**Hand-over after the customer visit: steel tool box**

The customer supplies fitters and hobby users who carry a few hand tools from van to bench. They want a small steel tool box with a lid and a carrying handle, 100,000 a year. It sells in the middle of the market: it has to feel solid, but each extra operation counts.

**Room and size**
- With the lid shut it must hold a block of 280 x 105 x 70 mm.
- It stands in an existing shelf bay 370 mm wide, 165 mm deep and 110 mm high. Everything that sticks out must fit in there, including the handle at rest.
- Empty mass is 1.3 kg at most.

**Use**
- Daily load is 8 kg of tools, carried in one hand. A proof load of 15 kg must leave no permanent set.
- Four fingers need a space 75 mm wide and 25 mm high under the handle.
- The lid opens at least 90 degrees and stays open by itself. The empty box must not fall over when the lid drops open.
- One hand opens and shuts the fastening, with 10 to 40 N, so that a knock doesn't free it.
- Users add their own padlock, with a 4 mm shackle.
- Vans are damp and benches are dirty. The box must shed dust and drips, though it needn't be watertight. It must wipe clean, with no corners or joints that hold swarf.

**The maker**

A sheet-metal pressing shop with its own paint line. It will pay for press tools at this volume, but has very little hand labour for each box. Its oven takes finished boxes whole, at up to 200 °C, so nothing on the box may suffer from that.

## Design

## What the carry asks

With 8 kg of tools and about 1.16 kg of box, the handle lifts (8 + 1.16) x 9.81 = 90 N. I size for 100 N. The 15 kg proof gives 158 N.

The handle sits on the lid, so the tools hang from the lid through the fastening in front and the hinge behind, about half on each. The fastening must therefore pull with more than 50 N when shut, or the front gapes at each lift.

## Choices that set the layout

| Question | Taken | Alternative | Why it loses |
|---|---|---|---|
| Shells | Two seamless drawn shells | Folded sheet with joined corners | Eight corners a box are 800,000 joints a year to close and dress, and they hold swarf |
| Handle | Grip on two swinging links | Fixed bow | In 110 mm it leaves 110 - 25 - 6 - 1.6 = 77 mm inside; the folding grip gives 82 mm in a 97 mm box, both before backing plates |
| | | Folding bail of 4 mm wire | 100 N over 75 x 4 mm presses the fingers with 0.33 MPa, and a plastic sleeve is a risk in the oven. The grip is open below, and its two 1.2 mm edges would press with 100 / (75 x 2.4) = 0.56 MPa if left raw. Curled in to 4 mm rounds, they press with 100 / (75 x 8) = 0.17 MPa |
| Fastening | One toggle latch | Two latches | Twice the pieces, and awkward for one hand |
| | | Hasp and staple | No pull on the lid, and no hold without the padlock |
| Hinge | Knuckles curled from both shells, on one wire | Two bought hinges | More pieces and welds, and the load enters thin sheet at two places |

## Shells that can be drawn

The body is 318 x 122 mm at its lower wall, with 15 mm corners. It is 67.7 mm deep, or 4.5 corner radii. With 10 mm corners it would be 6.8, too much for this draw. The foot radius of 7 mm helps the draw and the wiping. A 1.2 mm outward step stiffens the wall.

The body's rim is flanged and turned down. The lid's ledge lies on it, and the skirt hangs 4.2 mm below the rim's top with 0.8 mm of side clearance. That sheds drips but doesn't seal.

Both shells are 0.8 mm thick. At 0.7 mm the bending stress round the handle's backing plates would be (0.8/0.7)² = 1.31 times as high.

## A latch whose spring is the box

The lever turns on a pin 10 mm in front of the wall. A wire loop pivots in the lever 13.5 mm below that pin and hooks into a keeper formed from the lid's skirt. Shut, the line of pull passes 1.9 mm behind the pin, so tension holds the lever down.

There is no separate spring. The front rim dips 0.8 mm from the corners to the middle, so rim, lid and loop can give. I estimate 0.6 mm for 100 N. The loop is formed 0.4 mm shorter than it sits, which gives 0.4/0.6 x 100 = 67 N bare. Paint adds 0.28 mm, for about 110 N. Dead centre takes 0.3 mm more, or about 160 N.

At 160 N the loop's wire sees 80 N x 5 mm / 1.53 mm³ = 260 MPa between leg and keeper. That is too much for mild steel, so the loop is hard-drawn C45. The keeper's 24 mm root sees 160 x 1.85 x 6 / (24 x 0.8²) = 116 MPa on average. The loop loads it mainly at its edges, where I expect about 220 MPa at the corners, and 220 x 110/160 = 150 MPa when shut. Both are above the 140 MPa from which DC01 can yield. The keeper therefore needs ribs in its bend or a lower pull, unless the curling is shown to harden it enough; the result is still to be tested.

The padlock eye stands through a window in the lever and leaves 5 mm for the shackle.

## A hinge that has room for paint

The 2 mm wire lies under the rear rim. Seven body knuckles are closed on it. Eight lid knuckles have a 2.6 mm bore, so 0.3 mm of play all round. Paint on ledge and rim lifts the lid 0.14 mm. Without the play, the lid would stand ajar.

Five beads on the skirt meet the rear wall at 102 degrees bare. The lid's weight is past the hinge by then, so it stays open.

## A handle that lies down

At rest the links lie at about 6 degrees, with their inner bars under the grip. Lifted, the bars slide outward in the grip's hooked tabs until the bends stop them, with the links at 60 degrees. The grip rises 22.6 mm. Each link then pulls 50/sin 60° = 58 N, and its bar sees at most 58 x 18/4 / 2.65 = 98 MPa.

Alone, the lid would see about 175 MPa beside the anchors' welds at 100 N, and 277 MPa at the proof load's 158 N. DC01 can yield from 140 MPa. So a backing plate, a disc of 50 x 1.5 mm, lies inside the lid under each anchor, welded at the same points. Disc and lid share the bending as the cubes of their thicknesses:

- Disc beside the welds: 277 x (0.8/1.5)² x 1.5³ / (0.8³ + 1.5³) = 68 MPa.
- Lid beside the welds: 277 x 0.8³ / (0.8³ + 1.5³) = 36 MPa.
- Lid at the disc's rim, as a strip 112 mm wide on simple supports, with 79 N on a ring of 25 mm radius: 3 x 79 / (2π x 0.8²) x (1.3 ln(71/25) + 0.3) = 98 MPa.

## Pieces and how they are made

| Piece | Material | Process | What it asks of the shape |
|---|---|---|---|
| Body | DC01, 0.8 mm | Two draws, trim, restrike, coin edge, curl tabs | Large corner and foot radii, wall opening upward |
| Lid | DC01, 0.8 mm | Draw, restrike panel and ledge, trim, coin edge, curl keeper and tabs | Shallow panel with sloped edge |
| Hinge pin | S235 wire, 2 mm | Straighten, cut, point | A straight way in under the skirt |
| Latch base, 2 anchors | DC01, 1.2 mm | Progressive die | Flat lands for welds |
| 2 backing plates | DC01, 1.5 mm | Progressive die | A bevelled rim that a cloth slides over |
| Lever | DC01, 1 mm | Press, coin edge, then pierce | Holes made after forming |
| Grip | DC01, 1.2 mm | Press, coin other edges, curl lower edges; tabs closed at assembly | Notches where the curls end, and tabs that hang open until assembly |
| 2 links | S235 wire, 3 mm | Wire former | Ends that stay inside the anchor |
| Loop | C45 wire, 2.5 mm | Wire former | Ends close into the lever |
| Lever pin | Steel | Bought semi-tubular rivet, 2.5 x 22 | 2.6 mm holes in the cheeks |

The finished box is powder coated, about 70 µm. Everything is steel, so the oven does no harm. Painted pivots have 0.6 mm of play on the diameter.

## Assembly, with the latch as its own gauge

1. Rivet the lever to its base and close the loop into the lever.
2. Lay the links in the grip and close its tabs.
3. Projection weld each anchor and its backing plate to the lid in one stroke, then squeeze the links into the anchors.
4. Hook the lid's knuckles under the rear rim, push in the wire and close the body's knuckles on it.
5. Hook the latch in the keeper, pull it down with 65 N and clamp its base. No piece's tolerance is then left in the pull.
6. Open lever and lid, and spot weld the base.
7. Coat, cure, and work the joints free.

## Check against the brief

| Target | Verdict |
|---|---|
| Block of 280 x 105 x 70 mm | Met: 316 x 120 x 82 mm between the faces, and 80 mm high under the backing plates |
| Bay of 370 x 165 x 110 mm | Met: 333 x 149 x 97 mm, over latch, beads and grip |
| 1.3 kg empty | Met: 0.164 m² of sheet x 6.28 kg/m² = 1.03 kg; the rest adds about 0.13 kg |
| 8 kg daily | To be tested: at 100 N, about 62 MPa expected in the lid at the backing plates' rims and 43 MPa in the plates beside the welds, more at the welds' edges |
| 15 kg without set | Not shown: at 158 N, 98 MPa expected at the backing plates' rims and 68 MPa beside the welds, against 140 MPa. The welds' edges may thus see twice the stress beside them before they yield. The keeper's corners are over 140 MPa even before the lift, so they come first; the body's wall at the latch base's welds has still to be worked out |
| Fingers, 75 x 25 mm | Met: 86 mm between the hooks, at least 27 mm high |
| Lid 90 degrees, stays open | Met: 102 degrees bare, about 100 coated |
| Empty box stands as the lid drops | Not shown: the open lid's centre of mass lies behind the rear foot, so the jolt at the stop may tip the box. To be worked out, then tested; if it tips, the beads must stop the lid sooner, though not before 90 degrees |
| One hand, 10 to 40 N | One hand: to be tested, as the loop must be swung off while the lever is held up. Force: missed. 110 N x 1.9 mm / 48.5 mm = 4 N, perhaps 6 to 8 N with friction. Whether a knock frees it: to be tested |
| 4 mm shackle | Met: 5 mm |
| Dust and drips | To be tested |
| Wipes clean | Inside: met by the seamless shells, with 14 mm corners and 6 mm at the floor, though only 2 mm round the lid's top. Round the backing plates: to be tested, as paint must close the joint at their bevelled rims, and each weld leaves a dimple 0.4 mm deep. Outside: missed, as hinge, latch and anchors have gaps that hold swarf, and the grip's curled edges hold some too. Moving joints need these gaps, and fingers those edges, so I ask the customer whether brushing them out will do |
| Oven at 200 °C | Met: all steel |
| 100,000 a year, little labour | Press tools and wire formers suit it; labour not costed |
| Middle price, solid feel | Price: not costed. Feel: to be tried on samples |

The lever is too light, but the 0.8 mm keeper can't take a harder pull. Lever and base therefore need a snap catch that brings the whole force at the lever's end to 10 to 40 N, or a knock could drop the tools; it will wear the paint where it rubs. Its place, spring and bite have still to be worked out, against 0.4 mm of play on each side of the lever, and its wear tried. The backing plates cost two pieces, but without them the lid would yield under the proof load. The padlock eye is an open strap, so it deters but won't resist prying. Trimmed edges are painted, not hemmed. Paint alone won't stop them cutting, so the grip's lower edges, which carry the load on the fingers, are curled in between the links' bars. All others that a hand can reach, the lid's skirt first, are coined to a radius of 0.3 mm in their dies before coating. Both cost press steps. The coined radius is a note on the drawings; the model draws those edges square. When the box is lifted, the body drops up to 0.16 mm at the hinge.

Open points:

- The snap catch, which the model below still lacks, holds up release.
- So does the customer's answer about swarf on the outside.
- The keeper's corners, the body's wall at the latch base's welds, the tipping of the empty box and the costing must also be settled first.

design.py (build123d, millimetres) builds the pieces and their assembly, and ends with product, the parts list, where each made piece names the folder of its shop programs. Its other words: bodies: what moves as one, the first standing still; joins: how the copies of a body hold; joints: a tree, each at 0 in the pose drawn; after: joints that move first; holds_by: the pair that keeps a setting, or hand, or load; stops: copies that meet at the end of a range; loops: pins that close a linkage; order: each copy with the way it comes from, and how far; show: about six seconds of the product at work; set: formed after fitting; slack: loose by nature, but captive; along: threaded on before the wire is fixed; carries: the load of its use; yearly: how many are made in a year; spec: the ratings, loads, sizes and flows of such a product; turn: leaves its place by turning.

FILE: design.py
"""Seamless steel tool box: drawn body and lid, toggle latch with padlock eye, lie-flat handle."""
from math import asin, atan2, cos, degrees, hypot, radians, sin, tan

from build123d import *


SHEET = 0.8  # body and lid
STRIP, LEVER_T = 1.2, 1.0  # latch base, anchors and grip; lever
WIRE, LOOP_WIRE = 3.0, 2.5  # links; loop
PLAY, END_PLAY = 0.6, 0.4  # of a painted pivot: on its diameter, and at each end
CURL_PLAY = 0.4  # of the loop in its keeper

# Shells. All walls share their corner centres, so a wall is given by its corner radius.
CORNER_X, CORNER_Y = 144, 46
FLOOR_R, WALL_R, BAND_R, LID_R, SKIRT_R = 2, 15, 16.2, 17, 22.5
WALL_Y, BAND_Y, SKIRT_Y = (CORNER_Y + r for r in (WALL_R, BAND_R, SKIRT_R))
FOOT_FILLET, STEP_Z, STEP_H, STEP_FILLET = 7, 47.2, 2.4, 3
SKIRT_Z, LEDGE_Z, PANEL_Z, LID_Z = 63.5, 68.5, 83.5, 85
TOP_FILLET, LEDGE_FILLET, BORDER, PANEL_SLOPE = 3, 2, 7, 2.2
RIM_Z, RIM_R = LEDGE_Z - SHEET, SKIRT_R - SHEET - 0.8  # the ledge lies on the rim, the skirt clears it
RIM_FILLET, RIM_EDGE_Z = 1.6, 65  # the rim's edge is turned down
RIM_DIP, RIM_ROOT_Z = 0.8, 51  # the front rim dips, so that lid and rim spring between the corners under the latch's pull

# Keeper: a hook turned up from the lid's skirt, stiffened by two darts
KEEPER_W, KEEPER_LIP, SEAT_R = 19, 2, (LOOP_WIRE + CURL_PLAY) / 2
KEEPER_ROOT_W = 24  # it widens into the skirt, behind the loop's bar
SEAT_Y, SEAT_Z = SKIRT_Y + SEAT_R, SKIRT_Z - CURL_PLAY / 2
DART_PITCH, DART_R, DART_TILT, DART_DEPTH = 10, 3.5, 18, 0.6

# Latch. Its pieces have y upward from the lever pin, and z ("out") from the front wall.
PIN_D, PIN_Z, PIN_OUT = 2.5, 52.5, 10
PIN_HOLE, PIN_BORE, CLINCH_D, CLINCH_H = 2.6, 1.7, 4, 0.5  # the rivet's hole in the cheeks, its hollow end and rolled rim
PIVOT_Y, PIVOT_OUT = -13.5, 7  # the loop's line of pull ends 1.9 behind the pin, which keeps the lever shut
SLACK = PLAY / 2  # the pull takes each pin to one side of its hole
LEVER_W, LEVER_TOP, LEVER_END, LEVER_FILLET = 20, 4.5, -48.5, 2
FACE_OUT, TAIL_OUT, TIP_OUT = 15, 4, 13.5
RAMP_TOP, RAMP_FOOT, TAB_ROOT = -18.5, -28.5, -38.5
CHEEK_TOP, CHEEK_OUT, HEEL_Y, HEEL_OUT = 3, 2, -28, STRIP + 0.1
LIP_W, RELIEF_Y, RELIEF_R = 14, -2, 1.4  # the lip is narrowed to swing between the ears
BOSS, BOSS_Y, BOSS_H = 15, -7, 0.6
RIDGE_W, RIDGE_H, RIDGE_R = 11.5, 0.9, 22
WINDOW_W, WINDOW_L, WINDOW_R = 8.5, 12.5, 1
EYE_Y, EYE_W, EYE_GAP = -32.5, 6, 5  # takes a padlock's shackle of 4 mm
BASE_W, BASE_TOP, BASE_END, FOOT_W = LEVER_W - 2 * LEVER_T - 2 * END_PLAY, -7.2, -45, 17
EAR_BEND, EAR_ROOT, EAR_LOW = 2, -23, 5  # the ears' outer bend radius, lower end and height there
EAR_X = BASE_W / 2 - EAR_BEND
BASE_EDGE = [(EYE_W / 2 + STRIP, BASE_END, 1), (FOOT_W / 2, BASE_END, 1), (FOOT_W / 2, EYE_Y - 3, 2), (LEVER_W / 2, EYE_Y, 2),
             (LEVER_W / 2, EAR_ROOT - 2, 1), (EAR_X - STRIP, EAR_ROOT - 2, 0.5), (EAR_X - STRIP, EAR_ROOT, 0.5)]  # x, y, radius
EAR_EDGE = [(EAR_ROOT, EAR_LOW, 1), (-10.7, EAR_LOW, 1.5), (-10, 10, 2), (-3, 13.2, 3), (3, 13.2, 3), (3, 8, 3),
            (-2, 2.5, 2), (BASE_TOP, 2.5, 0.3)]  # y, out, radius
LOOP_W, LOOP_R = 29, 4
LOOP_GAP = 11  # between the wire's ends, inside the lever
PRELOAD = 0.4
LOOP_RISE, LOOP_OUT = SEAT_Z - PIN_Z - PIVOT_Y, SEAT_Y - WALL_Y - PIVOT_OUT
LOOP_L, LOOP_LEAN = hypot(LOOP_RISE, LOOP_OUT), degrees(atan2(LOOP_OUT, LOOP_RISE))
LOOP_FREE_L = LOOP_L - PRELOAD

# Hinge: tabs of the rim and of the skirt, curled round one wire under the rear rim
HINGE_PIN_D, PIN_CHAMFER, CURL, CURL_BEND = 2, 0.4, 280, 0.8
HINGE_Y, HINGE_Z = CORNER_Y + RIM_R - SHEET - HINGE_PIN_D / 2, SKIRT_Z - HINGE_PIN_D / 2 - 0.1  # the wire goes in under the skirt
KNUCKLES, KNUCKLE_PITCH, BODY_KNUCKLE_W, TAB_SLOT = 7, 38, 18, 1  # the body's; each lies between two of the lid's
LID_KNUCKLE_W = KNUCKLE_PITCH - BODY_KNUCKLE_W - 2 * END_PLAY
HINGE_L = KNUCKLES * KNUCKLE_PITCH + LID_KNUCKLE_W
LID_OPEN = 102
# Between its knuckles the skirt ends in beads, which stop on the wall. The stiff corners have none, and so draw no more than their share.
BEADS, BEAD_R, BEAD_W = KNUCKLES - 2, 1.5, KNUCKLE_PITCH - LID_KNUCKLE_W - 2 * TAB_SLOT
BEAD_Y = SKIRT_Y + BEAD_R
BEAD_Z = HINGE_Z + (BAND_Y + BEAD_R + SHEET - HINGE_Y - SLACK - (BEAD_Y - HINGE_Y) * cos(radians(LID_OPEN))) / sin(radians(LID_OPEN))

# Handle
GRIP_W, GRIP_L, GRIP_DEPTH, GRIP_FILLET, ARCH_R = 21, 91, 4.3, 2.2, 400
RIB_R, RIB_H, RIB_X = 12, 2, 52
TAB_W, TAB_X, HOOK_X = 13, 55, 59.5
HOOK_R, HOOK_CURL, HOOK_L = (WIRE + PLAY + STRIP) / 2, 179, 16  # the tab runs back under the link's bar
HOOK_ANGLE, RIB_ANGLE = degrees(asin(HOOK_X / ARCH_R)), degrees(asin(RIB_X / ARCH_R))
HOOK_Z = PANEL_Z + STRIP + HOOK_R + STRIP / 2  # let go, the hooks lie on the anchors' tongues
GRIP_Z = HOOK_Z + ARCH_R - (ARCH_R - HOOK_R - STRIP / 2) * cos(radians(HOOK_ANGLE))
EDGE_R, EDGE_CURL, EDGE_LIP, EDGE_X = 1.4, 135, 0.8, 40  # the grip's lower edges are curled in between the links' bars
EDGE_Z = GRIP_Z - GRIP_DEPTH + EDGE_R + STRIP / 2
ANCHOR_X, ANCHOR_W, ANCHOR_IN, ANCHOR_R = 73, 20, 10, 1.5
ANCHOR_OUT = 9
SADDLE_W, SADDLE_L, SADDLE_H, SLIT_X, SLIT_R = 12, 6, 2 * STRIP + WIRE + PLAY, 4.4, 0.5
TONGUE_IN = 16  # under the grip
ANCHOR_WELDS = [(6.5, -5), (6.5, 5), (-9, 0)]  # at both feet of the saddle
TIP_D, TIP_H = 1.5, 0.4  # the weld projections; each sinks into a nugget of 3
BACKING_R, BACKING_T, BACKING_BEVEL = 25, 1.5, 1  # spreads an anchor's pull, so that the proof load leaves no set
LINK_W, LINK_L, LINK_R, LINK_TILT = 18, 27.5, 3, 6.3
LINK_GAP, LINK_Z = 3, PANEL_Z + SADDLE_H / 2  # the wire's ends lie inside the saddle

CENTER, MIN, MAX = Align.CENTER, Align.MIN, Align.MAX


def section(line, thickness=STRIP):
    """The section of a sheet about its middle line."""
    with BuildSketch() as sketch:
        trace(line, thickness)
    return sketch.sketch


def rounded(corners):
    """A face from corners (x, y, radius)."""
    with BuildSketch() as sketch:
        Polygon([corner[:2] for corner in corners], align=None)
        for x, y, radius in corners:
            if radius:
                fillet(sketch.vertices().sort_by_distance((x, y, 0))[0], radius)
    return sketch.sketch


def weld_projections(points):
    """Cones under a plate that lies on z = 0. They melt into the shell that it is welded to."""
    with BuildPart() as cones:
        with Locations(points):
            Cone(TIP_D / 2, TIP_D / 2 + TIP_H, TIP_H, align=(CENTER, CENTER, MAX))
    return cones.part


def shell(line):
    """A drawn shell: the section of its wall runs round a flat middle."""
    with BuildPart() as part:
        with BuildSketch(Plane.XY.offset((line @ 0).Y - SHEET / 2)) as middle:
            RectangleRounded(2 * (CORNER_X + FLOOR_R), 2 * (CORNER_Y + FLOOR_R), FLOOR_R)
        extrude(amount=SHEET)
        sweep(Plane.XZ * Pos(CORNER_X, 0) * section(line, SHEET), path=middle.sketch.wire())
    return part.part


def tabs(line, width, count):
    """A row of tabs along the hinge."""
    with BuildPart() as row:
        with GridLocations(KNUCKLE_PITCH, 0, count, 1):
            add(extrude(Plane.YZ * section(line, SHEET), width / 2, both=True, mode=Mode.PRIVATE))
    return row.part


def body_line():
    h = SHEET / 2
    with BuildLine() as line:
        FilletPolyline((FLOOR_R, h), (WALL_R - h, h), (WALL_R - h, STEP_Z - STEP_H / 2), (BAND_R - h, STEP_Z + STEP_H / 2),
                       (BAND_R - h, RIM_Z - h), (RIM_R - h, RIM_Z - h), (RIM_R - h, RIM_EDGE_Z),
                       radius=[FOOT_FILLET - h, STEP_FILLET, STEP_FILLET, RIM_FILLET + h, RIM_FILLET + h])
    return line.wire()


def body_tub():
    """The body's shell, whose front rim falls from both corners to the middle."""
    with BuildPart() as tub:
        add(shell(body_line()))
        with Locations((0, -CORNER_Y, RIM_ROOT_Z + RIM_DIP)):
            Box(2 * CORNER_X, 2 * RIM_R, RIM_Z, align=(CENTER, MAX, MIN), mode=Mode.SUBTRACT)
        with BuildSketch(Plane((CORNER_X, -CORNER_Y, 0), x_dir=(0, -1, 0), z_dir=(-1, 0, 0))):
            add(section(body_line(), SHEET))
            split(bisect_by=Plane.XZ.offset(-RIM_ROOT_Z), keep=Keep.BOTTOM)
        rim = extrude(amount=hypot(CORNER_X, RIM_DIP), dir=Vector(-CORNER_X, 0, -RIM_DIP).normalized(), mode=Mode.PRIVATE)
        add([rim, rim.mirror(Plane.YZ)])
    return tub.part


def body_knuckle_line():
    with BuildLine() as line:
        curl = CenterArc((HINGE_Y, HINGE_Z), (HINGE_PIN_D + SHEET) / 2, 0, -CURL, mode=Mode.PRIVATE)
        Line(((curl @ 0).X, RIM_EDGE_Z), curl @ 0)
        add(curl)
    return line.wire()


def make_body():
    with BuildPart() as body:
        add(body_tub())
        add(tabs(body_knuckle_line(), BODY_KNUCKLE_W, KNUCKLES))
    return body.part


def lid_line():
    h, border = SHEET / 2, LID_R - BORDER
    with BuildLine() as line:
        FilletPolyline((FLOOR_R, PANEL_Z - h), (border - PANEL_SLOPE, PANEL_Z - h), (border, LID_Z - h), (LID_R - h, LID_Z - h),
                       (LID_R - h, LEDGE_Z - h), (SKIRT_R - h, LEDGE_Z - h), (SKIRT_R - h, SKIRT_Z),
                       radius=[TOP_FILLET, TOP_FILLET, TOP_FILLET - h, LEDGE_FILLET - h, LEDGE_FILLET - h])
    return line.wire()


def lid_pan(line):
    """The lid's shell, with two darts pressed into the edge of its ledge."""
    edge = Pos(0, LEDGE_FILLET - SKIRT_Y, LEDGE_Z - LEDGE_FILLET)
    darts = [edge * Rot(X=-DART_TILT) * Pos(x, DART_DEPTH - LEDGE_FILLET - DART_R, 0) for x in (-DART_PITCH / 2, DART_PITCH / 2)]
    with BuildPart() as pan:
        with BuildSketch(Plane.YZ):
            with Locations((SHEET / 2 - SKIRT_Y, LEDGE_Z - SHEET / 2)):
                RectangleRounded(5, 10, LEDGE_FILLET - SHEET / 2, align=(MIN, MAX))
        extrude(amount=KEEPER_W, both=True)
        with Locations(darts):
            Cylinder(DART_R + SHEET, 12, mode=Mode.INTERSECT)
        add(shell(line))
        with Locations(darts):
            Cylinder(DART_R, 12, mode=Mode.SUBTRACT)
    return pan.part


def keeper_line():
    with BuildLine() as line:
        bend = CenterArc((-SEAT_Y, SKIRT_Z), SEAT_R + SHEET / 2, 0, -180)
        PolarLine(bend @ 1, KEEPER_LIP, 90)
    return line.wire()


def lid_knuckle_line():
    """The wire has play all round, so that the coated ledge lands on the coated rim without straining the hinge."""
    radius = (HINGE_PIN_D + PLAY + SHEET) / 2
    y, z = SKIRT_Y - SHEET / 2, HINGE_Z - radius
    with BuildLine() as line:
        FilletPolyline((y, SKIRT_Z), (y, z), (HINGE_Y, z), radius=CURL_BEND + SHEET / 2)
        JernArc((HINGE_Y, z), (-1, 0), radius, -CURL)
    return line.wire()


def bead_line():
    y = SKIRT_Y - SHEET / 2
    with BuildLine() as line:
        Line((y, SKIRT_Z), (y, BEAD_Z))
        CenterArc((BEAD_Y, BEAD_Z), BEAD_R + SHEET / 2, 180, 180)
    return line.wire()


def lid_pressing():
    """The lid with its keeper and its stop beads."""
    with BuildPart() as lid:
        extrude(Plane.YZ * section(keeper_line(), SHEET), KEEPER_ROOT_W / 2, both=True)
        with BuildSketch():
            Polygon((0, 0), (KEEPER_ROOT_W / 2, 0), (KEEPER_ROOT_W / 2, -SKIRT_Y), (KEEPER_W / 2, -SEAT_Y), (KEEPER_W / 2, -2 * SEAT_Y),
                    (0, -2 * SEAT_Y), align=None)
            mirror(about=Plane.YZ)
        extrude(amount=LID_Z, dir=(0, 0, 1), mode=Mode.INTERSECT)
        add(lid_pan(lid_line()))
        add(tabs(bead_line(), BEAD_W, BEADS))
    return lid.part


def make_lid():
    with BuildPart() as lid:
        add(lid_pressing())
        add(tabs(lid_knuckle_line(), LID_KNUCKLE_W, KNUCKLES + 1))
    return lid.part


def make_hinge_pin():
    """A straight wire with lead-ins."""
    with BuildPart() as pin:
        Cylinder(HINGE_PIN_D / 2, HINGE_L, rotation=(0, 90, 0))
        chamfer(pin.edges().filter_by(GeomType.CIRCLE), PIN_CHAMFER)
    return pin.part


def make_lever_pin():
    """Semi-tubular rivet; its hollow end is rolled over to a stop, which leaves the shank straight."""
    d = PIN_D
    with BuildPart() as rivet:
        with BuildSketch(Plane.XZ):
            with BuildLine():
                head = RadiusArc((0, 0.6 * d), (0.875 * d, 0), 0.94 * d)
                Polyline(head @ 1, (d / 2, 0), (d / 2, -LEVER_W), (CLINCH_D / 2, -LEVER_W))
                rim = SagittaArc((CLINCH_D / 2, -LEVER_W), (PIN_BORE / 2, -LEVER_W), CLINCH_H)
                Polyline(rim @ 1, (PIN_BORE / 2, d / 2 - LEVER_W), (0, d / 2 - LEVER_W), head @ 0)
            make_face()
        revolve(axis=Axis.Z)
    return rivet.part


def lever_form(inset):
    """All that lies behind the lever's outer face (inset 0) or its inner face (inset LEVER_T)."""
    beyond = Vector(LEVER_END, TIP_OUT) * 2 - Vector(TAB_ROOT, TAIL_OUT)
    tab_root = Plane.XZ.offset(-TAB_ROOT - 2)
    ridge = Axis((0, EYE_Y, TAIL_OUT + RIDGE_H + RIDGE_R), (1, 0, 0))
    with BuildSketch(Plane.YZ) as side:
        add(rounded([(LEVER_TOP, -10, 0), (LEVER_TOP, FACE_OUT, 2.5), (RAMP_TOP, FACE_OUT, 5), (RAMP_FOOT, TAIL_OUT, 6),
                     (TAB_ROOT, TAIL_OUT, 3), (beyond.X, beyond.Y, 0), (beyond.X, -10, 0)]))
        if inset:
            offset(amount=-inset)
    with BuildPart() as tab:
        extrude(side.sketch, LEVER_W, both=True)
        split(bisect_by=tab_root, keep=Keep.TOP)
    with BuildPart() as form:
        extrude(side.sketch, LEVER_W / 2 - inset, both=True)
        fillet(form.edges().filter_by(lambda e: abs(e.center().X) > 1 and e.center().Z > 0 and e.center().Y > LEVER_END - 5), LEVER_FILLET - inset)
        split(bisect_by=tab_root, keep=Keep.BOTTOM)
        add(tab.part)
        with BuildSketch(Plane.XY.offset(FACE_OUT - inset)):  # raised panel
            with Locations((0, BOSS_Y)):
                RectangleRounded(BOSS - 0.8 * inset, BOSS - 0.8 * inset, 2 - 0.4 * inset)
        extrude(amount=BOSS_H, taper=45)
        with BuildSketch(Plane(ridge.position, x_dir=(1, 0, 0), z_dir=(0, -1, 0)).rotated((-30, 0, 0))):  # ridge round the window
            with Locations((0, -RIDGE_R - inset)):
                Trapezoid(RIDGE_W + 4 - 0.8 * inset, 2, 45, align=(CENTER, MAX))
        revolve(axis=ridge, revolution_arc=60)
    return form.part


def lever_reliefs():
    """The notches that part the lip from the cheeks."""
    with BuildPart() as reliefs:
        with BuildSketch(Plane.XY.offset(FACE_OUT - LEVER_FILLET)):
            with Locations((-LEVER_W / 2, RELIEF_Y), (LEVER_W / 2, RELIEF_Y)):
                RectangleRounded(LEVER_W - LIP_W, 10, RELIEF_R, align=(CENTER, MIN))
        extrude(amount=2 * LEVER_FILLET)
    return reliefs.part


def make_lever():
    edge, tip, over = TAIL_OUT - LEVER_FILLET, TIP_OUT - 1.4 * LEVER_T, 2 * FACE_OUT
    with BuildPart() as lever:
        add(lever_form(0))
        add(lever_form(LEVER_T), mode=Mode.SUBTRACT)
        add(lever_reliefs(), mode=Mode.SUBTRACT)
        with BuildSketch():  # outline and window
            with Locations((0, LEVER_END)):
                RectangleRounded(LEVER_W, CHEEK_TOP - LEVER_END, 2, align=(CENTER, MIN))
            Rectangle(LEVER_W, 2 * CHEEK_TOP)
            Rectangle(LIP_W, 2 * LEVER_TOP)
            with Locations((0, EYE_Y)):
                RectangleRounded(WINDOW_W, WINDOW_L, WINDOW_R, mode=Mode.SUBTRACT)
        extrude(amount=over, mode=Mode.INTERSECT)
        with BuildSketch(Plane.YZ):  # the cheeks, whose heels stop on the base, and the tab's square end
            Polygon((LEVER_TOP, PIN_OUT), (CHEEK_TOP, PIN_OUT), (CHEEK_TOP, CHEEK_OUT + 3), (CHEEK_TOP - 3, CHEEK_OUT),
                    (HEEL_Y + 5, CHEEK_OUT), (HEEL_Y + 2, HEEL_OUT), (HEEL_Y - 2, HEEL_OUT), (EYE_Y, edge),
                    (LEVER_END, edge), (LEVER_END, tip), (LEVER_END + over - tip, over), (LEVER_TOP, over), align=None)
            with Locations((0, PIN_OUT)):
                Circle(PIN_HOLE / 2, mode=Mode.SUBTRACT)
            with Locations((PIVOT_Y - SLACK, PIVOT_OUT)):
                Circle((LOOP_WIRE + PLAY) / 2, mode=Mode.SUBTRACT)
        extrude(amount=LEVER_W, both=True, mode=Mode.INTERSECT)
    return lever.part


def eye_line():
    low, high = EYE_Y - (EYE_GAP + STRIP) / 2, EYE_Y + (EYE_GAP + STRIP) / 2
    out = TAIL_OUT + RIDGE_H + EYE_GAP + STRIP / 2
    with BuildLine() as line:
        FilletPolyline((EYE_Y, STRIP / 2), (low, STRIP / 2), (low, out), (high, out), (high, STRIP + END_PLAY), radius=1.5 * STRIP)
    return line.wire()


def make_latch_base():
    """A plate with two ears for the lever pin, and a tongue that is bent into the padlock eye."""
    x, top = (BASE_W - STRIP) / 2, EAR_BEND + 0.1
    with BuildLine() as channel:
        FilletPolyline((-x, top), (-x, STRIP / 2), (x, STRIP / 2), (x, top), radius=EAR_BEND - STRIP / 2)
    with BuildPart() as base:
        with BuildSketch():
            add(rounded([(0, BASE_TOP, 0), (0, EYE_Y, 0), (EYE_W / 2 + STRIP, EYE_Y, 0), *BASE_EDGE, (EAR_X, EAR_ROOT, 0), (EAR_X, BASE_TOP, 0)]))
            mirror(about=Plane.YZ)
        extrude(amount=STRIP)
        extrude(Plane.YZ * section(eye_line()), EYE_W / 2, both=True)
        extrude(Plane.XZ.offset(-BASE_TOP) * section(channel.wire()), BASE_TOP - EAR_ROOT, dir=(0, -1, 0))
        with BuildSketch(Plane.YZ.offset(BASE_W / 2), Plane.YZ.offset(STRIP - BASE_W / 2)):
            add(rounded([(BASE_TOP, EAR_BEND, 0), *EAR_EDGE[::-1], (EAR_ROOT, EAR_BEND, 0)]))
            with Locations((-SLACK, PIN_OUT)):
                Circle((PIN_D + PLAY) / 2, mode=Mode.SUBTRACT)
        extrude(amount=STRIP, dir=(-1, 0, 0))
    return base.part

def ring_line(width, length, radius, gap, spread=0):
    """A rectangular wire ring, open in the middle of its bar on the x axis. Its legs stand spread until it is fitted."""
    with BuildLine() as line:
        corner = JernArc((width / 2 - radius, length), (1, 0), radius, spread - 90)
        leg = PolarLine(corner @ 1, length - 2 * radius, direction=corner % 1)
        corner = JernArc(leg @ 1, leg % 1, radius, -90)
        PolarLine(corner @ 1, (width - gap) / 2 - radius, direction=corner % 1)
        mirror(about=Plane.YZ)
        Line((radius - width / 2, length), (width / 2 - radius, length))
    return line.wire()


def wire_form(path, d=WIRE):
    with BuildPart() as ring:
        with BuildSketch(Plane(path @ 0, z_dir=path % 0)):
            Circle(d / 2)
        sweep(path=path)
    return ring.part


def make_loop():
    return wire_form(ring_line(LOOP_W, LOOP_L, LOOP_R, LOOP_GAP), LOOP_WIRE)


def make_link():
    return wire_form(ring_line(LINK_W, LINK_L, LINK_R, LINK_GAP))


def saddle_line():
    x, h = (SADDLE_L - STRIP) / 2, STRIP / 2
    with BuildLine() as line:
        FilletPolyline((ANCHOR_OUT, h), (x, h), (x, SADDLE_H - h), (-x, SADDLE_H - h), (-x, h), (-TONGUE_IN, h), radius=[1.3, 1.7, 1.7, 1.3])
    return line.wire()


def make_anchor():
    """A plate whose slit tongue is raised into a saddle over the link."""
    with BuildPart() as anchor:
        with BuildSketch():
            with Locations((ANCHOR_OUT, 0)):
                RectangleRounded(ANCHOR_IN + ANCHOR_OUT, ANCHOR_W, ANCHOR_R, align=(MAX, CENTER))
            with Locations((SLIT_X, 0)):
                Rectangle(ANCHOR_W, SADDLE_W, align=(MAX, CENTER), mode=Mode.SUBTRACT)
                with GridLocations(0, SADDLE_W + STRIP, 1, 2):
                    RectangleRounded(ANCHOR_W, STRIP, SLIT_R, align=(MAX, CENTER), mode=Mode.SUBTRACT)
        extrude(amount=STRIP)
        extrude(Plane.XZ * section(saddle_line()), SADDLE_W / 2, both=True)
        add(weld_projections(ANCHOR_WELDS))
        add(Pos(Z=STRIP) * weld_projections(ANCHOR_WELDS), mode=Mode.SUBTRACT)
    return anchor.part


def make_backing_plate():
    """A disc for the lid's inside, welded at its anchor's points. Its rim is bevelled for the cloth."""
    with BuildPart() as backing:
        Cylinder(BACKING_R, BACKING_T, align=(CENTER, CENTER, MIN))
        chamfer(backing.edges().group_by(Axis.Z)[-1], BACKING_BEVEL)
        add(weld_projections(ANCHOR_WELDS))
        add(Pos(Z=BACKING_T) * weld_projections(ANCHOR_WELDS), mode=Mode.SUBTRACT)
    return backing.part

def grip_form(inset):
    """All that lies under the grip's outer face (inset 0) or its inner face (inset STRIP)."""
    arch = Axis((0, 0, GRIP_Z - ARCH_R), (0, 1, 0))
    with BuildPart() as form:
        with BuildSketch(Plane.YZ) as channel:
            with Locations((0, GRIP_Z - inset)):
                Rectangle(GRIP_W - 2 * inset, 40, align=(CENTER, MAX))
            fillet(channel.vertices().group_by(Axis.Y)[-1], GRIP_FILLET - inset)
        revolve(axis=arch, revolution_arc=HOOK_ANGLE)
        with BuildSketch(Plane.YZ):  # rib with round ends
            with Locations((0, GRIP_Z + RIB_H - RIB_R)):
                Circle(RIB_R - inset)
            split(bisect_by=Plane.XZ.offset(RIB_H - GRIP_Z), keep=Keep.BOTTOM)
        revolve(axis=arch, revolution_arc=RIB_ANGLE)
        with Locations(Pos(arch.position) * Rot(Y=RIB_ANGLE) * Pos(Z=ARCH_R + RIB_H - RIB_R)):
            Sphere(RIB_R - inset, arc_size1=50, arc_size3=180, rotation=(0, 0, -90), align=Align.NONE)
        mirror(about=Plane.YZ)
    return form.part


def hook_line(curl=HOOK_CURL):
    start = Vector(0, GRIP_Z - ARCH_R) + Vector(0, ARCH_R - STRIP / 2).rotate(Axis.Z, -HOOK_ANGLE)
    with BuildLine() as line:
        bend = JernArc(start, Vector(1, 0).rotate(Axis.Z, -HOOK_ANGLE), HOOK_R, -curl)
        PolarLine(bend @ 1, HOOK_L + HOOK_R * radians(HOOK_CURL - curl), direction=bend % 1)
    return line.wire()


def edge_line():
    """A flange's lower edge, curled in and then up, off the fingers."""
    with BuildLine() as line:
        bend = JernArc(((GRIP_W - STRIP) / 2, EDGE_Z), (0, -1), EDGE_R, -EDGE_CURL)
        PolarLine(bend @ 1, EDGE_LIP, direction=bend % 1)
    return line.wire()


def grip_edges(face, x):
    """A section at one flange, run along the arch as far as x to each side, for both flanges."""
    with BuildPart() as edges:
        with BuildSketch(Plane.YZ):
            add(face)
        revolve(axis=Axis((0, 0, GRIP_Z - ARCH_R), (0, 1, 0)), revolution_arc=degrees(asin(x / ARCH_R)))
        mirror(about=Plane.YZ)
        mirror(about=Plane.XZ)
    return edges.part


def make_grip(curl=HOOK_CURL):
    """An arched channel. Each link's bar slides in a hooked tab, from near the flanges' end to the hook's."""
    with BuildPart() as grip:
        add(grip_form(0))
        add(grip_form(STRIP), mode=Mode.SUBTRACT)
        with Locations((0, 0, GRIP_Z - ARCH_R)):
            Cylinder(ARCH_R - GRIP_DEPTH, 2 * GRIP_W, rotation=(90, 0, 0), mode=Mode.SUBTRACT)
        inner, low = GRIP_W / 2 - 2 * STRIP, EDGE_Z - GRIP_DEPTH
        straight = rounded([(inner, low, 0), (GRIP_W, low, 0), (GRIP_W, EDGE_Z, 0), (inner, EDGE_Z, 0)])
        add(grip_edges(straight, EDGE_X + TAB_SLOT), mode=Mode.SUBTRACT)  # a notch parts each curl from the flange's end
        add(grip_edges(section(edge_line()), EDGE_X))
        with BuildSketch():
            Rectangle(GRIP_L, 2 * GRIP_W)
            Rectangle(2 * ANCHOR_X, TAB_W)
            Polygon((GRIP_L / 2, 0), (TAB_X, 0), (TAB_X, TAB_W / 2), (GRIP_L / 2, GRIP_W / 2 - GRIP_FILLET), align=None)
            mirror(about=Plane.YZ)
            mirror(about=Plane.XZ)
        extrude(amount=2 * GRIP_Z, mode=Mode.INTERSECT)
        hook = extrude(Plane.XZ * section(hook_line(curl)), TAB_W / 2, both=True)
        mirror(hook, about=Plane.YZ)
    return grip.part


if __name__ == "__main__":
    latch = Pos(0, -WALL_Y, PIN_Z) * Rot(X=90)
    ends = [Rot(Z=180), Rot(Z=0)]
    anchor, backing, link = make_anchor(), make_backing_plate(), make_link()
    assembly = Compound(children=[
        Location() * make_body(),  # Body-1
        Location() * make_lid(),  # Lid-1
        Pos(0, HINGE_Y, HINGE_Z) * make_hinge_pin(),  # Hinge pin-1
        latch * make_latch_base(),  # Latch base-1
        latch * make_lever(),  # Lever-1
        latch * Pos(LEVER_W / 2, 0, PIN_OUT) * Rot(Y=90) * make_lever_pin(),  # Lever pin-1
        latch * Pos(0, PIVOT_Y, PIVOT_OUT) * Rot(X=LOOP_LEAN) * make_loop(),  # Loop-1
        *[end * Pos(ANCHOR_X, 0, PANEL_Z) * anchor for end in ends],  # Anchor
        *[end * Pos(ANCHOR_X, 0, PANEL_Z - SHEET) * Rot(X=180) * backing for end in ends],  # Backing plate
        *[end * Pos(ANCHOR_X, 0, LINK_Z) * Rot(Z=90) * Rot(X=LINK_TILT) * link for end in ends],  # Link
        Location() * make_grip(),  # Grip-1
    ])

GREY = "#80888b paint"
LEVER_FREE, LEVER_OPEN = 85, 140  # the loop lifts over the keeper's lip; the lever's face meets the keeper, and would lift the lid
LOOP_CLEAR = 140  # the loop hangs forward, off its keeper
GRIP_LIFT, LINK_SWING = 22.6, 53.8  # the links' bars reach the hooks' ends
BAR_X, BAR_Z = ANCHOR_X - LINK_L * cos(radians(LINK_TILT)), LINK_Z + LINK_L * sin(radians(LINK_TILT))
SLOT_SLOPE = radians(HOOK_ANGLE + HOOK_CURL - 180)
# From shut to its stop the lid moves back by its play on the wire, and so turns about a line just off the wire's middle
LID_AXIS = [0, HINGE_Y + SLACK / 2, HINGE_Z - SLACK / 2 / tan(radians(LID_OPEN / 2))]


def made(name, material="steel DC01", **more):
    return {name: {"folder": name.lower().replace(" ", "_"), "material": material, "finish": GREY, **more}}


def toggle(angle):
    out = PIN_OUT - PIVOT_Y * sin(radians(angle)) + (PIVOT_OUT - PIN_OUT) * cos(radians(angle))
    lean = degrees(asin((SEAT_Y - WALL_Y - out) / LOOP_L))
    return {"move": {"lever": angle, "loop": angle + lean - LOOP_LEAN}, "seconds": 0.1, "steady": True}


# At dead centre, near 18 degrees, loop, lid and rim spring 0.3 further than when shut
UNLATCH = [toggle(angle) for angle in (0, 15, 30, 45, 65, LEVER_FREE)]
product = {
    "name": "Steel tool box",
    "yearly": 100000,
    "pieces": {
        **made("Body", set=True), **made("Lid"), **made("Hinge pin", "mild steel S235"),
        **made("Latch base"), **made("Lever"), **made("Loop", "steel C45", set=True),  # hard-drawn wire
        **made("Anchor"), **made("Backing plate"), **made("Link", "mild steel S235", set=True), **made("Grip", set=True),
        "Lever pin": {"bought": f"semi-tubular rivet {PIN_D}x{LEVER_W + 2}", "material": "steel", "finish": GREY, "set": True}},
    "bodies": {"body": ["Body-1"], "lid": ["Lid-1", "Anchor-1", "Anchor-2", "Backing plate-1", "Backing plate-2"], "lever": ["Lever-1", "Lever pin-1"],
               "loop": ["Loop-1"], "left link": ["Link-1"], "right link": ["Link-2"], "grip": ["Grip-1"]},
    "joins": [
        ["Latch base-1", "Body-1", "weld"],  # two spot welds, 12 apart on the middle line of the plate's full width
        ["Anchor-1", "Lid-1", "weld"], ["Anchor-2", "Lid-1", "weld"],  # three projection welds each
        ["Backing plate-1", "Lid-1", "weld"], ["Backing plate-2", "Lid-1", "weld"],  # at the same points, in the same stroke
        ["Hinge pin-1", "Body-1", "crimp"], ["Lever pin-1", "Lever-1", "stake"]],
    "joints": [
        # Shut, the loop's pull holds the lever past centre
        {"name": "lever", "type": "hinge", "on": "body", "moves": "lever", "at": [0, -WALL_Y - PIN_OUT, PIN_Z], "axis": [-1, 0, 0],
         "range": [0, LEVER_OPEN], "holds_by": "hand"},
        {"name": "loop", "type": "hinge", "on": "lever", "moves": "loop", "at": [0, -WALL_Y - PIVOT_OUT, PIN_Z + PIVOT_Y], "axis": [1, 0, 0], "slack": True},
        {"name": "lid", "type": "hinge", "on": "body", "moves": "lid", "at": LID_AXIS, "axis": [-1, 0, 0],
         "range": [0, LID_OPEN], "after": {"lever": LEVER_FREE, "loop": LOOP_CLEAR}, "holds_by": "hand"},
        *[{"name": name, "type": "hinge", "on": "lid", "moves": name, "at": [side * ANCHOR_X, 0, LINK_Z], "axis": [0, side, 0],
           "range": [0, LINK_SWING], "holds_by": "hand"} for name, side in (("left link", -1), ("right link", 1))],
        # The grip has no guide: it hangs on its two links, and can also shift and rock along its length
        {"name": "grip", "type": "slide", "on": "lid", "moves": "grip", "at": [0, 0, GRIP_Z], "axis": [0, 0, 1], "range": [0, GRIP_LIFT], "holds_by": "hand"}],
    "loops": [{"between": ["grip", name], "type": "slot", "at": [side * BAR_X, 0, BAR_Z], "axis": [0, 1, 0], "along": [side * cos(SLOT_SLOPE), 0, -sin(SLOT_SLOPE)]}
              for name, side in (("left link", -1), ("right link", 1))],
    "stops": [
        {"joint": "lever", "at": 0, "between": ["Lever-1", "Latch base-1"]},
        {"joint": "lever", "at": LEVER_OPEN, "between": ["Lever-1", "Lid-1"]},
        {"joint": "lid", "at": 0, "between": ["Lid-1", "Body-1"]},
        {"joint": "lid", "at": LID_OPEN, "between": ["Lid-1", "Body-1"]},
        {"joint": "grip", "at": 0, "between": ["Grip-1", "Anchor-1"]},
        {"joint": "grip", "at": GRIP_LIFT, "between": ["Link-1", "Grip-1"]}],
    "order": [
        {"put": ["Body-1"]},
        {"group": "latch", "steps": [
            {"put": ["Latch base-1"]},
            {"put": ["Lever-1"], "from": [0, -1, 0], "travel": 20},
            {"put": ["Lever pin-1"], "from": [1, 0, 0], "travel": 30},
            {"put": ["Loop-1"], "turn": {"at": [0, -SEAT_Y, SEAT_Z], "axis": [-1, 0, 0], "angle": 45}, "from": [0, 0, 1], "travel": 30}]},
        {"group": "handle", "steps": [
            {"put": ["Link-1", "Link-2"]},
            {"put": ["Grip-1"], "from": [0, 0, 1], "travel": 30}]},
        # The anchors and their backing plates are welded to the bare lid, and the links are then squeezed into the saddles
        {"group": "lid", "steps": [
            {"put": ["Lid-1"]},
            {"put": ["Backing plate-1", "Backing plate-2"], "from": [0, 0, -1], "travel": 30},
            {"put": ["Anchor-1", "Anchor-2"], "from": [0, 0, 1], "travel": 20},
            {"put": ["@handle"], "from": [0, 0, 1], "travel": 20}]},
        # The lid's knuckles are hooked under the rim, the wire is pushed in, and the body's knuckles are closed on it
        {"put": ["@lid"], "turn": {"at": [0, HINGE_Y, HINGE_Z], "axis": [-1, 0, 0], "angle": 90}, "from": [0, 1, 0], "travel": 30},
        {"put": ["Hinge pin-1"], "from": [1, 0, 0], "travel": HINGE_L + 30},
        # The finished latch is its own gauge: hooked in the keeper and pulled down with 65 N, its base is clamped,
        # then lever and lid are opened to let the electrodes in. No piece's tolerance is left in the preload.
        {"put": ["@latch"], "turn": {"at": [0, -SEAT_Y, SEAT_Z], "axis": [-1, 0, 0], "angle": 45}, "from": [0, 0, 1], "travel": 30}],
    "show": [
        *UNLATCH[1:], {"move": {"loop": LOOP_CLEAR}, "seconds": 0.4},
        {"move": {"lid": LID_OPEN, "lever": 0}, "seconds": 1.4}, {"move": {"lid": 0, "lever": LEVER_FREE}, "seconds": 1.2},
        {**UNLATCH[-1], "seconds": 0.4}, *UNLATCH[-2::-1],
        {"move": {"grip": GRIP_LIFT}, "seconds": 0.9}, {"move": {"grip": 0}, "seconds": 0.7}],
    "carries": [{"on": ["Body-1"], "newtons": 100}],
    "spec": {"size": [333, None, 96.5], "grams": 1160, "loads": [{"joint": "grip", "newtons": 100}]},
}
